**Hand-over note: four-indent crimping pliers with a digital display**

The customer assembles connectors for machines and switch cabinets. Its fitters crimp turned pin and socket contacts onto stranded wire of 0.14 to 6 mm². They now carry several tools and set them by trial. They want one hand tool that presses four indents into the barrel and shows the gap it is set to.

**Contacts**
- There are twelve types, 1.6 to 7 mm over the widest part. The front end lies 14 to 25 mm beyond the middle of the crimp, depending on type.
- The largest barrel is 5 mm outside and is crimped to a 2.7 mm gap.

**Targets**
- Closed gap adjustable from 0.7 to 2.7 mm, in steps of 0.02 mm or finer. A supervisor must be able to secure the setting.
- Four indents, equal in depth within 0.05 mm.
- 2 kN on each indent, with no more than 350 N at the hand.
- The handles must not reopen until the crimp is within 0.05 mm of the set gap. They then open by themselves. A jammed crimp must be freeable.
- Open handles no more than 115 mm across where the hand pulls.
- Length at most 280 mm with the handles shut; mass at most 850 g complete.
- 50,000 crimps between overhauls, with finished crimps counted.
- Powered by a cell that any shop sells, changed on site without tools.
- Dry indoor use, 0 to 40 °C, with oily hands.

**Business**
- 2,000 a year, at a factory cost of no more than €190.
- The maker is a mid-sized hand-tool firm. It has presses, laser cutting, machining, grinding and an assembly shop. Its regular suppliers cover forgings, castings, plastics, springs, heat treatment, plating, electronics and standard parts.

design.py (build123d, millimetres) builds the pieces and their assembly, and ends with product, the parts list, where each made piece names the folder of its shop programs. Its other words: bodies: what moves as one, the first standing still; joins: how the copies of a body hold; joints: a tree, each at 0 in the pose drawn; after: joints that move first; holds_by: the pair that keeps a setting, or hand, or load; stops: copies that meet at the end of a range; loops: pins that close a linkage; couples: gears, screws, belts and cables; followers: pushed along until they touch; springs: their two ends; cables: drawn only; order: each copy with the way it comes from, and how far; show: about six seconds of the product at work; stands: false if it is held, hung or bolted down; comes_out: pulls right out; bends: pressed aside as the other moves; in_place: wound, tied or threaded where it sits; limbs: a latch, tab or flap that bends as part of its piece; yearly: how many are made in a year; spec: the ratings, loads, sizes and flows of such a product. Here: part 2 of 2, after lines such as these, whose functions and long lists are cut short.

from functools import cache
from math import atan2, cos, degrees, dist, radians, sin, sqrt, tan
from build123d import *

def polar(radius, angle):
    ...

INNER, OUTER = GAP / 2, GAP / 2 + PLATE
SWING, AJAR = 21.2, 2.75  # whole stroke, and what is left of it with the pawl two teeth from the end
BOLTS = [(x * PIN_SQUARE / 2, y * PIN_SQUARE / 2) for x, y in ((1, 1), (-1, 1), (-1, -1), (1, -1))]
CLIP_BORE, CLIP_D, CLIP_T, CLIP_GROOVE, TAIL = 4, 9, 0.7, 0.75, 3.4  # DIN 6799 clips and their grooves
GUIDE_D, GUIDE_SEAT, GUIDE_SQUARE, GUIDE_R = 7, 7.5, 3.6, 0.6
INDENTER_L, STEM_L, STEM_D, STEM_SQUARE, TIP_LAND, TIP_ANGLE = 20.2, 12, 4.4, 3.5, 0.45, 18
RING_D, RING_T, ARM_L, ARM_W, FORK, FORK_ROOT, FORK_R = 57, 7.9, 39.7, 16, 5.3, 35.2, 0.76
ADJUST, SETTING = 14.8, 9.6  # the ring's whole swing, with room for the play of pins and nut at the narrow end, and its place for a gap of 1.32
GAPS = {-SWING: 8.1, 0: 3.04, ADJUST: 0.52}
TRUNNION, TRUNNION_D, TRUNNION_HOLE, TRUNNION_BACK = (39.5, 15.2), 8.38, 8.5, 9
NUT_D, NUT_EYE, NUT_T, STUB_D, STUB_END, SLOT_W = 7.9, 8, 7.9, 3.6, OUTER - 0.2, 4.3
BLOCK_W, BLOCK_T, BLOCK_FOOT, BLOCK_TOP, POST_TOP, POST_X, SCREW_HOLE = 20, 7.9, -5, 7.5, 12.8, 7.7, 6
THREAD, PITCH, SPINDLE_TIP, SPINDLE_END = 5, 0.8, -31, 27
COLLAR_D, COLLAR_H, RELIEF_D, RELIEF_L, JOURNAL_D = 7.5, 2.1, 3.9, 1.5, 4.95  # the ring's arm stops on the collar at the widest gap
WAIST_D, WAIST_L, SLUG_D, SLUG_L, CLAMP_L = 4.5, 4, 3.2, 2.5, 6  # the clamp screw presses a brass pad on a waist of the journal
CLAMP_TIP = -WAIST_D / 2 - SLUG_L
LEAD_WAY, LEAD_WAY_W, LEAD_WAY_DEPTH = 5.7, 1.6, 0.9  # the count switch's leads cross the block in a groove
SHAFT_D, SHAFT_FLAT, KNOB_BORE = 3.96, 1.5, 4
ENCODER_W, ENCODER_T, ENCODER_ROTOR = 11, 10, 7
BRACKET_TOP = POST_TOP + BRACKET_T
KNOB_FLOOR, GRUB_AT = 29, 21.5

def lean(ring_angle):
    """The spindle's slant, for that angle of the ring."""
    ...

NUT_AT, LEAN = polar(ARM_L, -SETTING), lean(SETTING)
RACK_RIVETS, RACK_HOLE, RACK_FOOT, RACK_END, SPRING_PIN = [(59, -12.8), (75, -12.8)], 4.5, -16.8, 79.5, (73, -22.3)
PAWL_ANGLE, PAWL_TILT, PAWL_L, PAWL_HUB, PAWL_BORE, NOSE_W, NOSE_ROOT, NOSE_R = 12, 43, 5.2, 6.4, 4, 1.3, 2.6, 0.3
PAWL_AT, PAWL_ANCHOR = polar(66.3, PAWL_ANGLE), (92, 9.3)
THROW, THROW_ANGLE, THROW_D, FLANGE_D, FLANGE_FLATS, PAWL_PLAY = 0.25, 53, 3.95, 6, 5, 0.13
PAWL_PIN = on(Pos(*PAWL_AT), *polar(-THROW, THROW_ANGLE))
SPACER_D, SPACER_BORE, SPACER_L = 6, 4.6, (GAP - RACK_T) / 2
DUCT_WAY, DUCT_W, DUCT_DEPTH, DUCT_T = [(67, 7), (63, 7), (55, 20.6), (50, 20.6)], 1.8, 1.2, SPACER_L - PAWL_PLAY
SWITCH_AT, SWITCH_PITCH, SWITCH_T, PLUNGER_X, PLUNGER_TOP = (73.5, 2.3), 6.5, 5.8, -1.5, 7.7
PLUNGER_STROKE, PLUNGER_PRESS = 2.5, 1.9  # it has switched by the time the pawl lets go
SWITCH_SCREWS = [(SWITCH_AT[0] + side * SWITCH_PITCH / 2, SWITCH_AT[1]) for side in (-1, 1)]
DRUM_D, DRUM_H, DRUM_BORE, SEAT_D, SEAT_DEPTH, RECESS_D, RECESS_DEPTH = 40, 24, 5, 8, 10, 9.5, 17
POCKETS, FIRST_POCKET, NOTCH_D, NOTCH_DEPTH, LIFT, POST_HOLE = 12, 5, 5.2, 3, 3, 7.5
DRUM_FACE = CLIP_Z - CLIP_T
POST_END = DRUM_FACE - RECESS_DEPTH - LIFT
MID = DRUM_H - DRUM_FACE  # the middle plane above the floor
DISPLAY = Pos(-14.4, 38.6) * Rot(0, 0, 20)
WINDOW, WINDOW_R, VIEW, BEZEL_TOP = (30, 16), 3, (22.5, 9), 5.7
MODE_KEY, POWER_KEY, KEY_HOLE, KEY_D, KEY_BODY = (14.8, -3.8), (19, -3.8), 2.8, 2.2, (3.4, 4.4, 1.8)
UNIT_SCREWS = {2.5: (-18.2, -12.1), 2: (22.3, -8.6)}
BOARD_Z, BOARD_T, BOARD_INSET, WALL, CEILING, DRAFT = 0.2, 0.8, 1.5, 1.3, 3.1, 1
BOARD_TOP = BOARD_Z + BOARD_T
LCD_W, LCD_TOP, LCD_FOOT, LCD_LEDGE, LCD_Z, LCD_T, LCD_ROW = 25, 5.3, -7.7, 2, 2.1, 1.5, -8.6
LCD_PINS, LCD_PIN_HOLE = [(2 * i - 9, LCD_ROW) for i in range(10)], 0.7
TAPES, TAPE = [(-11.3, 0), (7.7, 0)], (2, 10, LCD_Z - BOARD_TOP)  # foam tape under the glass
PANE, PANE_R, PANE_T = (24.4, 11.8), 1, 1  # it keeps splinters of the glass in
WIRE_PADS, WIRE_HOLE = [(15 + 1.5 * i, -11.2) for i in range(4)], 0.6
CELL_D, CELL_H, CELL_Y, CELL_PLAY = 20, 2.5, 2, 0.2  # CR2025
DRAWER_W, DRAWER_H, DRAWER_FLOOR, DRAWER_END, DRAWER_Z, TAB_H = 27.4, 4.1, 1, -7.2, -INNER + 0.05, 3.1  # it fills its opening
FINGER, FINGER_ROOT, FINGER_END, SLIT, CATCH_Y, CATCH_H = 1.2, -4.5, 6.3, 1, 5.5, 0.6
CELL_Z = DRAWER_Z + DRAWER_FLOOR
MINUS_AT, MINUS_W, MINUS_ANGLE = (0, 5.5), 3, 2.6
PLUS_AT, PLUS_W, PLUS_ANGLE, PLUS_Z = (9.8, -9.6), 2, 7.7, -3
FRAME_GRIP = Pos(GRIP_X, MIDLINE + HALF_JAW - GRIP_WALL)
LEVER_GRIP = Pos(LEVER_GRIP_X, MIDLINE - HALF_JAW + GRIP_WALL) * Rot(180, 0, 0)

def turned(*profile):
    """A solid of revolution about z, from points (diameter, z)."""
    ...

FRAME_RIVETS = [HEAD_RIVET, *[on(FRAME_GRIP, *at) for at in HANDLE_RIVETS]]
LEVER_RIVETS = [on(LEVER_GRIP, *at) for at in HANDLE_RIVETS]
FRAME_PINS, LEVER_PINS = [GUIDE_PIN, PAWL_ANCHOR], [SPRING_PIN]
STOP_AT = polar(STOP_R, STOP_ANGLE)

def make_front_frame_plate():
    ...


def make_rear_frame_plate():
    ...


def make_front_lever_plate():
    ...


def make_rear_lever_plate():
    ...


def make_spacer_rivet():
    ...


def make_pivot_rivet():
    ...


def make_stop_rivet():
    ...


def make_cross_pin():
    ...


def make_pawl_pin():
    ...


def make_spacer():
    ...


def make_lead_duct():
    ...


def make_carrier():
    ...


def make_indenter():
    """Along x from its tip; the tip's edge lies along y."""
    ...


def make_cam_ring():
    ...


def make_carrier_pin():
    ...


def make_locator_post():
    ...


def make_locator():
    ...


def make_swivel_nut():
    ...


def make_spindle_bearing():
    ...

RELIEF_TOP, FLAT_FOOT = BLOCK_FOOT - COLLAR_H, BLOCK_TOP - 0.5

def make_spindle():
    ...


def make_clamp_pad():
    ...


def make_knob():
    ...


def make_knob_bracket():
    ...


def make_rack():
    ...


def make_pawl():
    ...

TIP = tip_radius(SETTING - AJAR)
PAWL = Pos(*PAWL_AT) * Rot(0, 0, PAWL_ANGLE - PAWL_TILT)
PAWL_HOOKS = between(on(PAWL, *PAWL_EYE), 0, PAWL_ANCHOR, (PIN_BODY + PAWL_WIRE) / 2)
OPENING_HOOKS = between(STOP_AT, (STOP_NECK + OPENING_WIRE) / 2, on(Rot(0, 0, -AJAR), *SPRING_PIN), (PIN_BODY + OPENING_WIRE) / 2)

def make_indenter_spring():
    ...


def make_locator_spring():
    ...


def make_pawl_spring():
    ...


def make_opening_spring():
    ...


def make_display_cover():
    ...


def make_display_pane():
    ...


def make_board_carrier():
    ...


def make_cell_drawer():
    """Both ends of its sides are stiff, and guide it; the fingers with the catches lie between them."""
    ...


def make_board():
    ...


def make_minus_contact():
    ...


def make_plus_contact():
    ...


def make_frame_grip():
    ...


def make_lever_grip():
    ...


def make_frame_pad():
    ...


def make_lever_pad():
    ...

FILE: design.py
# Bought parts
def screw(d, length, head_d=0, head_h=0, key=0):
    """With a hexagon socket for that key, or else a cross recess."""
    with BuildPart() as part:
        add(turned((0, -length), (0.78 * d, -length), (d, 0.11 * d - length), (d, 0), *([(head_d, 0), (head_d, head_h)] if head_d else []), (0, head_h)))
        if head_d:
            fillet(part.edges().group_by(Axis.Z)[-1], 0.3 if key else head_h / 2)
        with BuildSketch(Plane.XY.offset(head_h)):
            if key:
                RegularPolygon(key / 2, 6, major_radius=False)
            else:
                Rectangle(d, d / 4)
                Rectangle(d / 4, d)
        extrude(amount=-0.55 * d, mode=Mode.SUBTRACT)
    return part.part


def make_clip():
    with BuildPart() as clip:
        with BuildSketch():
            Circle(CLIP_D / 2)
            Circle(CLIP_BORE / 2, mode=Mode.SUBTRACT)
            Rectangle(CLIP_D, 3.4, align=(Align.MIN, Align.CENTER), mode=Mode.SUBTRACT)
        extrude(amount=CLIP_T)
    return clip.part


def make_washer():
    return turned((3.2, 0), (9, 0), (9, 0.8), (3.2, 0.8))


def make_cell():
    """The top face is minus; bottom and rim are the plus can."""
    return turned((0, 0), (CELL_D, 0), (CELL_D, CELL_H), (0, CELL_H))


def make_lcd():
    with BuildPart() as glass:
        with BuildSketch(Plane.YZ):
            Polygon((LCD_FOOT, 0), (LCD_TOP, 0), (LCD_TOP, LCD_T), (LCD_FOOT + LCD_LEDGE, LCD_T), (LCD_FOOT + LCD_LEDGE, LCD_T / 2), (LCD_FOOT, LCD_T / 2), align=None)
        extrude(amount=LCD_W / 2, both=True)
        with Locations(*[(x, y - 0.15, LCD_T / 2) for x, y in LCD_PINS]):  # clip-on pins
            Box(0.5, 0.3, LCD_Z + LCD_T / 2 - BOARD_Z + 0.4, align=(Align.CENTER, Align.MIN, Align.MAX))
            Box(0.5, LCD_FOOT - LCD_ROW + 1.4, 0.2, align=(Align.CENTER, Align.MIN, Align.MIN))
    return glass.part


def make_tape():
    with BuildPart() as tape:
        Box(*TAPE, align=(Align.CENTER, Align.CENTER, Align.MIN))
    return tape.part


def make_key_case():
    with BuildPart() as case:
        Box(*KEY_BODY, align=(Align.CENTER, Align.CENTER, Align.MIN))
        with Locations((0, 0, KEY_BODY[2])):
            Hole(KEY_D / 2 + 0.05, 1.25)
    return case.part


def key_stem(top):
    return turned((0, KEY_BODY[2] - 1), (KEY_D, KEY_BODY[2] - 1), (KEY_D, top - 0.2), (KEY_D - 0.4, top), (0, top))


ENCODER_TAGS = [(-ENCODER_W / 2 - 2, 0.4 - ENCODER_T / 2, BLOCK_TOP + 1.4 + 1.3 * i) for i in range(3)]


def make_encoder_case():
    with BuildPart() as case:
        with Locations((0, 0, (BLOCK_TOP + POST_TOP) / 2)):
            Box(ENCODER_W, ENCODER_T, POST_TOP - BLOCK_TOP)
        Hole(ENCODER_ROTOR / 2 + 0.05)
        with Locations(*ENCODER_TAGS):
            Box(2, 0.3, 0.7, align=(Align.MIN, Align.CENTER, Align.CENTER))
    return case.part


def make_encoder_rotor():
    with BuildPart() as rotor:
        with BuildSketch(Plane.XY.offset(BLOCK_TOP + 0.1)):
            Circle(ENCODER_ROTOR / 2)
            Circle(KNOB_BORE / 2, mode=Mode.SUBTRACT)
            with Locations((0, SHAFT_FLAT + 0.02)):
                Rectangle(KNOB_BORE, 1, align=(Align.CENTER, Align.MIN))
        extrude(amount=POST_TOP - BLOCK_TOP - 0.2)
    return rotor.part


SWITCH_TAGS = [(x, -5, SWITCH_T / 2) for x in (-5.08, 0, 5.08)]


def make_switch_case():
    with BuildPart() as case:
        with Locations((0, 1.75, SWITCH_T / 2)):
            Box(12.8, 6.5, SWITCH_T)
        chamfer(case.edges().filter_by(Axis.Z), 0.4)
        with Locations((-SWITCH_PITCH / 2, 0), (SWITCH_PITCH / 2, 0)):
            Hole(1)
        with Locations(Location((PLUNGER_X, 4, SWITCH_T / 2), (90, 0, 0))):
            Cylinder(0.85, 6, mode=Mode.SUBTRACT)
        with Locations(*SWITCH_TAGS):
            Box(0.5, 3.5, 1.2, align=(Align.CENTER, Align.MIN, Align.CENTER))
    return case.part


def make_switch_plunger():
    return turned((0, 3.6), (1.6, 3.6), (1.6, PLUNGER_TOP - 0.3), (1, PLUNGER_TOP), (0, PLUNGER_TOP))


# Places in the product
FRAME = Pos(0, 0, MID)
LEVER = FRAME * Rot(0, 0, -AJAR)
BEARING = FRAME * Pos(*TRUNNION) * Rot(0, 0, LEAN)
AXLE = BEARING * Rot(-90, 0, 0)
PANEL = FRAME * DISPLAY
POST = LEVER * Pos(*BOLTS[0])
SWITCH = FRAME * Pos(*SWITCH_AT, -INNER) * Rot(0, 0, 180)
GUIDES = [LEVER * Rot(0, 0, 90 * i) for i in range(4)]
FLIP = Rot(180, 0, 0)


def hooked(hooks):
    along = hooks[1] - hooks[0]
    return FRAME * Plane(hooks[0], along.cross(Vector(0, 0, 1)), along).location


if __name__ == "__main__":
    rivet, pin, spacer, carrier_pin, clip = make_spacer_rivet(), make_cross_pin(), make_spacer(), make_carrier_pin(), make_clip()
    indenter, indenter_spring = make_indenter(), make_indenter_spring()
    sleeved = [LEVER * Pos(*at) for at in RACK_RIVETS]
    assembly = Compound(children=[
        FRAME * make_rear_frame_plate(),  # Rear frame plate-1
        FRAME * make_front_frame_plate(),  # Front frame plate-1
        LEVER * make_rear_lever_plate(),  # Rear lever plate-1
        LEVER * make_front_lever_plate(),  # Front lever plate-1
        *[FRAME * Pos(*at) * rivet for at in FRAME_RIVETS],  # Spacer rivet
        *[LEVER * Pos(*at) * rivet for at in LEVER_RIVETS],  # Spacer rivet
        FRAME * Pos(*STOP_AT) * make_stop_rivet(),  # Stop rivet-1
        *[place * make_pivot_rivet() for place in sleeved],  # Pivot rivet
        *[FRAME * Pos(*at) * pin for at in FRAME_PINS],  # Cross pin
        *[LEVER * Pos(*at) * pin for at in LEVER_PINS],  # Cross pin
        *[place * Pos(0, 0, z) * spacer for place in sleeved for z in (-INNER, INNER - SPACER_L)],  # Spacer
        LEVER * make_carrier(),  # Carrier-1
        *[guide * Pos(TIP, 0) * Rot(90, 0, 0) * indenter for guide in GUIDES],  # Indenter
        *[guide * Pos(GUIDE_SEAT, 0) * Rot(0, 90, 0) * indenter_spring for guide in GUIDES],  # Indenter spring
        FRAME * Rot(0, 0, -SETTING) * make_cam_ring(),  # Cam ring-1
        *[LEVER * Pos(*at) * carrier_pin for at in BOLTS[1:]],  # Carrier pin
        POST * make_locator_post(),  # Locator post-1
        *[LEVER * Pos(*at, DRUM_FACE) * clip for at in BOLTS],  # Clip
        POST * Pos(0, 0, DRUM_FACE) * make_locator(),  # Locator-1
        POST * Pos(0, 0, POST_END) * make_locator_spring(),  # Locator spring-1

        POST * Pos(0, 0, POST_END) * FLIP * make_washer(),  # Locator washer-1
        POST * Pos(0, 0, POST_END - 0.8) * FLIP * screw(3, 6, 5.5, 3, 2.5),  # Locator screw-1
        FRAME * Pos(*NUT_AT) * Rot(0, 0, LEAN) * make_swivel_nut(),  # Swivel nut-1
        BEARING * make_spindle_bearing(),  # Spindle bearing-1

        AXLE * make_spindle(),  # Spindle-1
        AXLE * make_knob(),  # Knob-1
        AXLE * Pos(0, SHAFT_FLAT + 8, GRUB_AT) * Rot(-90, 0, 0) * screw(3, 8, key=1.5),  # Knob screw-1
        AXLE * make_knob_bracket(),  # Knob bracket-1
        *[AXLE * Pos(x, 0, BRACKET_TOP) * screw(2, 6, 4, 1.6) for x in (-POST_X, POST_X)],  # Bracket screw
        BEARING * Pos(0, 0, CLAMP_TIP) * make_clamp_pad(),  # Clamp pad-1
        BEARING * Pos(0, 0, CLAMP_TIP - CLAMP_L) * FLIP * screw(4, CLAMP_L, 7, 4, 3),  # Clamp screw-1
        AXLE * make_encoder_case(),  # Encoder case-1
        AXLE * make_encoder_rotor(),  # Encoder rotor-1
        LEVER * make_rack(),  # Rack-1
        FRAME * PAWL * make_pawl(),  # Pawl-1
        FRAME * Pos(*PAWL_PIN) * Rot(0, 0, THROW_ANGLE) * make_pawl_pin(),  # Pawl pin-1
        FRAME * Pos(0, 0, -INNER) * make_lead_duct(),  # Lead duct-1
        hooked(PAWL_HOOKS) * make_pawl_spring(),  # Pawl spring-1
        hooked(OPENING_HOOKS) * make_opening_spring(),  # Opening spring-1
        SWITCH * make_switch_case(),  # Count switch-1
        SWITCH * Pos(PLUNGER_X, 0, SWITCH_T / 2) * Rot(-90, 0, 0) * make_switch_plunger(),  # Count switch plunger-1
        *[FRAME * Pos(*at, SWITCH_T - INNER) * screw(2, 8, 4, 1.6) for at in SWITCH_SCREWS],  # Switch screw
        PANEL * make_display_cover(),  # Display cover-1
        PANEL * Pos(0, 0, BEZEL_TOP - PANE_T) * make_display_pane(),  # Display pane-1
        PANEL * make_board_carrier(),  # Board carrier-1
        PANEL * Pos(0, 0, BOARD_Z) * make_board(),  # Board-1
        *[PANEL * Pos(*at, BOARD_TOP) * make_tape() for at in TAPES],  # Foam tape
        PANEL * Pos(0, 0, LCD_Z) * make_lcd(),  # LCD-1
        PANEL * Pos(*POWER_KEY, BOARD_TOP) * make_key_case(),  # Power switch-1
        PANEL * Pos(*POWER_KEY, BOARD_TOP) * key_stem(6),  # Power button-1
        PANEL * Pos(*MODE_KEY, BOARD_TOP) * make_key_case(),  # Mode switch-1
        PANEL * Pos(*MODE_KEY, BOARD_TOP) * key_stem(3),  # Mode button-1
        PANEL * Pos(*MINUS_AT, BOARD_Z) * Rot(0, 0, 90) * FLIP * make_minus_contact(),  # Minus contact-1
        PANEL * Pos(*PLUS_AT, PLUS_Z) * Rot(-90, 0, 0) * make_plus_contact(),  # Plus contact-1
        PANEL * Pos(0, 0, DRAWER_Z) * make_cell_drawer(),  # Cell drawer-1
        PANEL * Pos(0, CELL_Y, CELL_Z) * make_cell(),  # Cell-1
        PANEL * Pos(*UNIT_SCREWS[2.5], -OUTER) * FLIP * screw(2.5, 12, 5, 2.1),  # Large display screw-1
        PANEL * Pos(*UNIT_SCREWS[2], -OUTER) * FLIP * screw(2, 12, 4, 1.6),  # Small display screw-1
        FRAME * FRAME_GRIP * make_frame_grip(),  # Frame grip-1
        FRAME * FRAME_GRIP * make_frame_pad(),  # Frame pad-1
        LEVER * LEVER_GRIP * make_lever_grip(),  # Lever grip-1
        LEVER * LEVER_GRIP * make_lever_pad(),  # Lever pad-1
    ])


def point(place, *xyz):
    return [round(v, 3) for v in (place * Pos(*xyz)).position]


def way(place, *xyz):
    return [round(v, 5) for v in (place * Pos(*xyz)).position - place.position]


def copies(piece, *numbers):
    return [f"{piece}-{n}" for n in numbers]


def ones(*pieces):
    return [f"{piece}-1" for piece in pieces]


def made(name, material, finish, **more):
    return {name: {"folder": name.lower().replace(" ", "_"), "material": material, "finish": finish, **more}}


def unit(bought, *parts):
    return {name: {"bought": bought, "material": material, "finish": finish, "grams": grams} for name, material, finish, grams in parts}


def tapped(d, start, end, male=False):
    return {"male": male, "d": d, "pitch": PITCH, "from": start, "to": end}


def wire(colour, *points):
    """A lead through points of the frame."""
    return {"d": 0.6, "finish": f"{colour} plastic", "through": [["frame", p] for p in points]}


def knob_turn(ring_angle):
    """The knob's angle from the drawn setting, for that angle of the ring."""
    return round((dist(NUT_AT, TRUNNION) - dist(polar(ARM_L, -ring_angle), TRUNNION)) * -360 / PITCH)


ALLOY, CARBON = "alloy steel 42CrMo4", "steel C45"
TOOL, FREE, HEADING, BLACK = "tool steel O1", "free-cutting steel 11SMnPb30", "cold-heading steel C10C", "blackened steel"
BORON = "bolt steel 23MnB4"  # for the rivets that bear the hand's force: annealed and drawn heading stock, left unhardened
UP, DOWN, FOUR = [0, 0, 1], [0, 0, -1], (1, 2, 3, 4)
OPEN, SHUT, WIDEST, NARROWEST = AJAR - SWING, AJAR - 0.04, knob_turn(0), knob_turn(ADJUST)
ALONG, SLACK = way(AXLE, 0, 0, 1), {"clamp": -90}
CATCHES = {"left catch": (FINGER - DRAWER_W) / 2, "right catch": (DRAWER_W - FINGER) / 2}


def to_board(pad):
    x, y = WIRE_PADS[pad]
    return [point(FRAME, 25, 29 + 0.7 * pad, -1.5), point(FRAME, 17, 31 + 0.7 * pad, 0), point(PANEL, x * 0.8 + 3.5, y - 4, 1.7), point(PANEL, x, y - 0.8, 1.9), point(PANEL, x, y, BOARD_TOP)]


def from_switch(tag, side):
    """Along the rear plate, through the duct and through the block's groove."""
    x, y, z = SWITCH_TAGS[tag]
    ends = zip(DUCT_WAY, DUCT_WAY[1:])
    duct = [point(FRAME, a[0] + (b[0] - a[0]) * t + side * 0.2, a[1] + (b[1] - a[1]) * t + side * 0.35, 0.5 - INNER) for a, b in ends for t in (0.2, 0.8)]
    groove = [point(BEARING, end * BLOCK_W / 2, LEAD_WAY + side * 0.35, 0.4 - BLOCK_T / 2) for end in (1, 0, -1)]
    return [point(SWITCH, x, y, z), point(SWITCH, x + 1.5, y - 0.8 - side * 0.4, 0.5), *duct, *groove]


product = {
    "name": "Four-indent crimping pliers with digital display",
    "yearly": 2000,
    "pieces": {
        **made("Rear frame plate", ALLOY, "satin chrome"), **made("Front frame plate", ALLOY, "satin chrome"),
        **made("Rear lever plate", CARBON, "satin chrome"), **made("Front lever plate", CARBON, "satin chrome"),
        **made("Spacer rivet", HEADING, BLACK, set=True), **made("Stop rivet", BORON, BLACK, set=True), **made("Cross pin", HEADING, BLACK, set=True),
        **made("Pivot rivet", BORON, BLACK, set=True), **made("Pawl pin", BORON, BLACK, set=True),
        **made("Clamp pad", "brass C360", "brass"), **made("Lead duct", "PA6", "black plastic"),
        **made("Spacer", FREE, BLACK), **made("Carrier", ALLOY, "ground steel"), **made("Indenter", TOOL, "steel"), **made("Cam ring", TOOL, BLACK),
        **made("Carrier pin", ALLOY, BLACK), **made("Locator post", ALLOY, BLACK), **made("Locator", "aluminium 6061-T6", "#333335 anodised"),
        **made("Swivel nut", "phosphor bronze", "bronze", threads=[tapped(THREAD, [0, -NUT_D / 2, 0], [0, NUT_D / 2, 0])]),
        **made("Spindle", ALLOY, BLACK, threads=[tapped(THREAD, [0, 0, SPINDLE_TIP], [0, 0, RELIEF_TOP - RELIEF_L], True)]),
        **made("Spindle bearing", FREE, BLACK), **made("Knob", "aluminium 6061-T6", "#333335 anodised"), **made("Knob bracket", "steel DC01", "satin chrome"),
        **made("Rack", ALLOY, BLACK), **made("Pawl", ALLOY, BLACK),
        **made("Indenter spring", "spring steel", "steel"), **made("Locator spring", "spring steel", "steel"),
        **made("Pawl spring", "spring steel", "steel"), **made("Opening spring", "spring steel", "steel"),
        **made("Display pane", "polycarbonate", "clear plastic"),
        **made("Display cover", "ABS", "#38383a plastic"), **made("Board carrier", "ABS", "#38383a plastic"), **made("Cell drawer", "acetal (POM)", "#38383a plastic"),
        **made("Board", "FR4", "green"), **made("Minus contact", "phosphor bronze", "nickel", flexible=True), **made("Plus contact", "phosphor bronze", "nickel", flexible=True),
        **made("Frame grip", "PP", "#c8190f plastic"), **made("Lever grip", "PP", "#c8190f plastic"),
        **made("Frame pad", "TPE", "#2c3f9e plastic"), **made("Lever pad", "TPE", "#2c3f9e plastic"),
        "Clip": {"bought": "DIN6799 4"}, "Locator screw": {"bought": "ISO4762 M3x6"}, "Knob screw": {"bought": "ISO4026 M3x8"}, "Clamp screw": {"bought": "ISO4762 M4x6"},
        "Bracket screw": {"bought": "ISO7045 M2x6"}, "Switch screw": {"bought": "ISO7045 M2x8"},
        "Large display screw": {"bought": "ISO7045 M2.5x12"}, "Small display screw": {"bought": "ISO7045 M2x12"},
        **unit("large or penny washer ISO7093 M3, 9 x 0.8, zinc steel", ("Locator washer", "steel", "zinc steel", 0.35)),
        **unit("lithium coin and small cell CR2025, 3 V, 0.16 Ah", ("Cell", "nickel steel can with filling", "steel", 2.5)),
        **unit("segment LCD 3 digits, 10 solder pins at 2, 25 x 13, 3 V", ("LCD", "glass with tinned pins", "#d5d7d3 plastic", 1.2)),
        **unit("double-sided foam tape 1.1 thick, die-cut 2 x 10", ("Foam tape", "foam", "black rubber", 0.01)),
        **unit("tactile switch 3.4 x 4.4 x 6, surface mount, 3.5 N, 50 mA", ("Power switch", "pbt", "black plastic", 0.05), ("Power button", "pbt", "#38383a plastic", 0.03)),
        **unit("tactile switch 3.4 x 4.4 x 3, surface mount, 1.6 N, 50 mA", ("Mode switch", "pbt", "black plastic", 0.05), ("Mode button", "pbt", "black plastic", 0.01)),
        **unit("hollow-shaft rotary encoder 11 x 10, 4 mm D bore, 24 pulses, 5 V 1 mA", ("Encoder case", "pbt", "black plastic", 0.6), ("Encoder rotor", "acetal (POM)", "black plastic", 0.2)),
        **unit("miniature snap-action switch with solder tags, 13 mm case, long stroke 2.5, 0.1 A 30 V", ("Count switch", "pbt", "black plastic", 0.5), ("Count switch plunger", "pbt", "black plastic", 0.01)),
    },
    "bodies": {
        "frame": ones("Rear frame plate", "Front frame plate"),
        "lever": ones("Rear lever plate", "Front lever plate", "Carrier", "Locator post", "Locator washer", "Locator screw", "Rack", "Lever grip", "Lever pad")
        + copies("Spacer rivet", 5, 6, 7) + copies("Pivot rivet", 1, 2) + copies("Cross pin", 3) + copies("Spacer", *FOUR) + copies("Carrier pin", 1, 2, 3) + copies("Clip", *FOUR),
        **{f"indenter {n}": [f"Indenter-{n}"] for n in FOUR},
        "ring": ones("Cam ring"), "bearing": ones("Spindle bearing", "Knob bracket", "Encoder case", "Clamp pad") + copies("Bracket screw", 1, 2),
        "spindle": ones("Spindle", "Knob", "Knob screw", "Encoder rotor"), "nut": ones("Swivel nut"), "clamp screw": ones("Clamp screw"),
        "pawl": ones("Pawl"), "locator": ones("Locator"), "plunger": ones("Count switch plunger"),
        "power button": ones("Power button"), "mode button": ones("Mode button"), "drawer": ones("Cell drawer", "Cell"),
    },
    "joins": [
        *[[rivet, f"{side} frame plate-1", "stake"] for rivet in copies("Spacer rivet", *FOUR) + ones("Pawl pin") + copies("Cross pin", 1, 2) for side in ("Front", "Rear")],
        *[[rivet, f"{side} lever plate-1", "stake"] for rivet in copies("Spacer rivet", 5, 6, 7) + copies("Pivot rivet", 1, 2) + copies("Cross pin", 3) for side in ("Front", "Rear")],
        ["Stop rivet-1", "Front frame plate-1", "stake"],
        ["Lead duct-1", "Cross pin-1", "press"],
        *[[part, "Board-1", "solder"] for part in ones("LCD", "Power switch", "Mode switch", "Minus contact", "Plus contact")],
        *[[tape, part, "glue"] for tape in copies("Foam tape", 1, 2) for part in ones("Board", "LCD")],
        ["Display pane-1", "Display cover-1", "glue"],
        *[[f"{handle} pad-1", f"{handle} grip-1", "overmould"] for handle in ("Frame", "Lever")],
        *[[f"{handle} grip-1", f"{side} {handle.lower()} plate-1", "snap"] for handle in ("Frame", "Lever") for side in ("Front", "Rear")],
    ],
    "joints": [
        {"name": "squeeze", "type": "hinge", "on": "frame", "moves": "lever", "at": point(FRAME, 0, 0, 0), "axis": UP, "range": [OPEN, SHUT], "holds_by": ones("Pawl", "Rack")},
        *[{"name": f"indent {n}", "type": "slide", "on": "lever", "moves": f"indenter {n}", "at": point(guide, STEM_L, 0, 0), "axis": way(guide, 1, 0, 0),
           "range": [GAPS[ADJUST] / 2 - TIP - 0.02, GAPS[-SWING] / 2 - TIP + 0.05]} for n, guide in zip(FOUR, GUIDES)],
        {"name": "ring", "type": "hinge", "on": "frame", "moves": "ring", "at": point(FRAME, 0, 0, 0), "axis": UP, "range": [SETTING - ADJUST - 0.05, SETTING + 0.05]},
        {"name": "swivel", "type": "hinge", "on": "frame", "moves": "bearing", "at": point(BEARING, 0, 0, 0), "axis": UP, "range": [lean(ADJUST) - LEAN - 0.05, lean(0) - LEAN + 0.05]},
        {"name": "clamp", "type": "screw", "on": "bearing", "moves": "clamp screw", "at": point(BEARING, 0, 0, -OUTER), "axis": UP, "pitch": 0.7,
         "range": [-round((TRUNNION_BACK + CLAMP_TIP) * 360 / 0.7), 0], "comes_out": True},
        {"name": "knob", "type": "hinge", "on": "bearing", "moves": "spindle", "at": point(BEARING, 0, 0, 0), "axis": ALONG, "range": [WIDEST, NARROWEST], "after": SLACK, "holds_by": ones("Clamp pad", "Spindle")},
        {"name": "feed", "type": "slide", "on": "bearing", "moves": "nut", "at": point(FRAME, *NUT_AT, 0), "axis": ALONG, "range": [-end * PITCH / 360 for end in (NARROWEST, WIDEST)]},
        # The range ends at the pawl's middle position; as the handles open, it trails as far to the other side
        {"name": "pawl", "type": "hinge", "on": "frame", "moves": "pawl", "at": point(FRAME, *PAWL_AT, 0), "axis": UP, "range": [-12, PAWL_TILT - 1]},
        {"name": "count", "type": "slide", "on": "frame", "moves": "plunger", "at": point(SWITCH, PLUNGER_X, PLUNGER_TOP, SWITCH_T / 2), "axis": [0, 1, 0], "range": [0, PLUNGER_STROKE]},
        {"name": "locator", "type": "turn-slide", "on": "lever", "moves": "locator", "at": point(POST, 0, 0, DRUM_FACE), "axis": DOWN, "range": [0, LIFT], "after": {"locator.slide": LIFT}},
        *[{"name": name, "type": "slide", "on": "frame", "moves": f"{name} button", "at": point(PANEL, *at, INNER), "axis": DOWN, "range": [0, 0.25]} for name, at in (("power", POWER_KEY), ("mode", MODE_KEY))],
        {"name": "drawer", "type": "slide", "on": "frame", "moves": "drawer", "at": point(PANEL, 0, 0, CELL_Z), "axis": way(PANEL, 0, 1, 0), "range": [0, 23], "comes_out": True},
    ],
    "limbs": [{"name": name, "of": "Cell drawer-1", "box": [[x - 1.3, FINGER_ROOT, -1], [x + 1.3, FINGER_END + SLIT / 2, DRAWER_H + 1]],
               "at": point(PANEL, x, FINGER_ROOT, DRAWER_Z + DRAWER_H / 2), "axis": UP if x > 0 else DOWN, "range": [0, 4]} for name, x in CATCHES.items()],
    "bends": [[contact, "Cell-1"] for contact in ones("Minus contact", "Plus contact")],
    "stops": [
        {"joint": "squeeze", "at": SHUT, "between": ones("Front lever plate", "Front frame plate")},
        {"joint": "squeeze", "at": OPEN, "between": ones("Rear lever plate", "Stop rivet")},
        {"joint": "feed", "at": -WIDEST * PITCH / 360, "between": ones("Cam ring", "Spindle")},
        {"joint": "feed", "at": -NARROWEST * PITCH / 360, "between": ones("Swivel nut", "Front frame plate")},
    ],
    "loops": [{"between": ["nut", "ring"], "at": point(FRAME, *NUT_AT, 0), "axis": UP}],
    "couples": [{"follows": "feed", "drive": "knob", "ratio": -PITCH / 360, "between": ones("Swivel nut", "Spindle")}],
    "followers": [
        *[{"joint": f"indent {n}", "between": [f"Indenter-{n}", "Cam ring-1"], "toward": 1} for n in FOUR],
        {"joint": "pawl", "between": ones("Pawl", "Rack"), "toward": 1},
        *[{"joint": catch, "between": [catch, "Board carrier-1"], "toward": -1} for catch in CATCHES],
        {"joint": "count", "between": ones("Count switch plunger", "Rack"), "toward": -1},
    ],
    "springs": [
        *[{"copy": f"Indenter spring-{n}", "from": ["lever", point(guide, GUIDE_SEAT, 0, 0)], "to": [f"indenter {n}", point(guide, TIP + STEM_L, 0, 0)]} for n, guide in zip(FOUR, GUIDES)],
        {"copy": "Locator spring-1", "from": ["lever", point(POST, 0, 0, POST_END)], "to": ["locator", point(POST, 0, 0, DRUM_FACE - SEAT_DEPTH)]},
        {"copy": "Pawl spring-1", "from": ["pawl", point(FRAME, *PAWL_HOOKS[0])], "to": ["frame", point(FRAME, *PAWL_HOOKS[1])]},
        {"copy": "Opening spring-1", "from": ["frame", point(FRAME, *OPENING_HOOKS[0])], "to": ["lever", point(FRAME, *OPENING_HOOKS[1])]},
    ],
    "cables": [
        *[wire(colour, point(AXLE, *tag), point(AXLE, -BLOCK_W / 2 - 0.6, *tag[1:]), *to_board(i)) for i, (colour, tag) in enumerate(zip(("white", "black", "grey"), ENCODER_TAGS))],
        wire("black", *from_switch(1, 1), point(BEARING, -BLOCK_W / 2 - 0.6, BLOCK_TOP, 0), point(AXLE, -BLOCK_W / 2 - 0.6, *ENCODER_TAGS[1][1:]), point(AXLE, *ENCODER_TAGS[1])),
        wire("white", *from_switch(0, -1), *to_board(3)),
    ],
    "order": [
        {"put": ones("Rear lever plate")},
        {"put": copies("Spacer rivet", 5, 6, 7) + copies("Pivot rivet", 1, 2) + copies("Cross pin", 3), "from": UP, "travel": 15},
        {"put": copies("Spacer", 1, 3), "from": UP, "travel": 15},
        {"group": "frame", "steps": [
            {"put": ones("Rear frame plate")},
            {"put": copies("Spacer rivet", *FOUR) + copies("Cross pin", 1, 2) + ones("Stop rivet"), "from": UP, "travel": 15},
            {"put": ones("Count switch", "Count switch plunger"), "from": UP, "travel": 15},
            {"put": copies("Switch screw", 1, 2) + ones("Lead duct"), "from": UP, "travel": 15},
            {"put": ones("Pawl"), "from": UP, "travel": 15},
            {"put": ones("Pawl pin"), "from": UP, "travel": 15}]},
        {"put": ["@frame"], "from": UP, "travel": 20},
        {"put": ones("Rack"), "from": UP, "travel": 15},
        {"put": copies("Spacer", 2, 4), "from": UP, "travel": 15},
        {"group": "head", "steps": [
            {"put": ones("Carrier")},
            *[{"put": [f"{piece}-{n}"], "from": way(guide, 1, 0, 0), "travel": 22} for n, guide in zip(FOUR, GUIDES) for piece in ("Indenter spring", "Indenter")],
            {"put": ones("Cam ring"), "from": UP, "travel": 15},  # a sleeve holds the indenters in until the ring is over them
            {"put": ones("Swivel nut"), "from": UP, "travel": 15},
            {"group": "adjuster", "steps": [{"put": ones("Spindle bearing")}, {"put": ones("Spindle"), "from": way(AXLE, 0, 0, -1), "travel": 35}]},
            {"put": ["@adjuster"], "from": ALONG, "travel": 25}]},
        {"put": ["@head"], "from": UP, "travel": 25},
        {"group": "display", "steps": [
            {"put": ones("Board")},
            {"put": ones("Power switch", "Power button"), "from": UP, "travel": 10},
            {"put": ones("Mode switch", "Mode button"), "from": UP, "travel": 10},
            {"put": ones("Minus contact", "Plus contact"), "from": DOWN, "travel": 10},
            {"put": copies("Foam tape", 1, 2), "from": UP, "travel": 10},
            {"put": ones("LCD"), "from": UP, "travel": 10},
            {"put": ones("Board carrier"), "from": DOWN, "travel": 10},
            {"put": ones("Display cover"), "from": UP, "travel": 10},
            {"put": ones("Display pane"), "from": UP, "travel": 10}]},
        {"put": ["@display"], "from": UP, "travel": 20},
        {"put": ones("Front frame plate"), "from": UP, "travel": 15},

        {"put": ones("Clamp pad"), "from": DOWN, "travel": 10},
        {"put": ones("Large display screw", "Small display screw", "Clamp screw"), "from": DOWN, "travel": 15},
        {"put": ones("Front lever plate"), "from": UP, "travel": 15},
        {"put": copies("Carrier pin", 1, 2, 3) + ones("Locator post"), "from": UP, "travel": 40},
        *[{"put": [f"Clip-{n}"], "from": way(LEVER, -1, 0, 0), "travel": 8} for n in FOUR],
        {"put": ones("Pawl spring"), "from": [0, 1, 0], "travel": 15},  # both springs are hooked on between the riveted plates
        {"put": ones("Opening spring"), "from": [0, -1, 0], "travel": 20},
        {"put": ones("Encoder case", "Encoder rotor"), "from": ALONG, "travel": 25},
        {"put": ones("Knob bracket"), "from": ALONG, "travel": 25},
        {"put": copies("Bracket screw", 1, 2), "from": ALONG, "travel": 20},
        {"put": ones("Knob"), "from": ALONG, "travel": 20},
        {"put": ones("Knob screw"), "from": DOWN, "travel": 12},

        *[step for handle, place in (("Frame", FRAME), ("Lever", LEVER)) for step in (
            {"group": f"{handle} grip", "steps": [{"put": ones(f"{handle} grip")}, {"put": ones(f"{handle} pad"), "in_place": "poured"}]},  # injected over the core
            {"put": [f"@{handle} grip"], "from": way(place, 1, 0, 0), "travel": 180})],
        *[{"put": ones(piece), "from": DOWN, "travel": 30} for piece in ("Locator", "Locator spring", "Locator washer", "Locator screw")],
        {"group": "drawer", "steps": [{"put": ones("Cell drawer")}, {"put": ones("Cell"), "from": UP, "travel": 5}]},
        {"put": ["@drawer"], "from": way(PANEL, 0, 1, 0), "travel": 25},
    ],
    "show": [
        {"move": {"squeeze": SHUT}, "seconds": 0.3}, {"move": {"squeeze": OPEN}, "seconds": 0.8},
        {"move": {"power": 0.25}, "seconds": 0.15}, {"move": {"power": 0}, "seconds": 0.15},
        {"move": {"clamp": -90}, "seconds": 0.3}, {"move": {"knob": -1440}, "seconds": 1.2}, {"move": {"clamp": 0}, "seconds": 0.3},
        {"move": {"squeeze": SHUT}, "seconds": 1.5}, {"move": {"squeeze": OPEN}, "seconds": 0.7}, {"move": {"squeeze": 0}, "seconds": 1},
    ],
    "stands": False,
    "spec": {"size": [275, None, None], "grams": 800, "volts": 3, "loads": [{"joint": "squeeze", "newtons": 350}]},
}
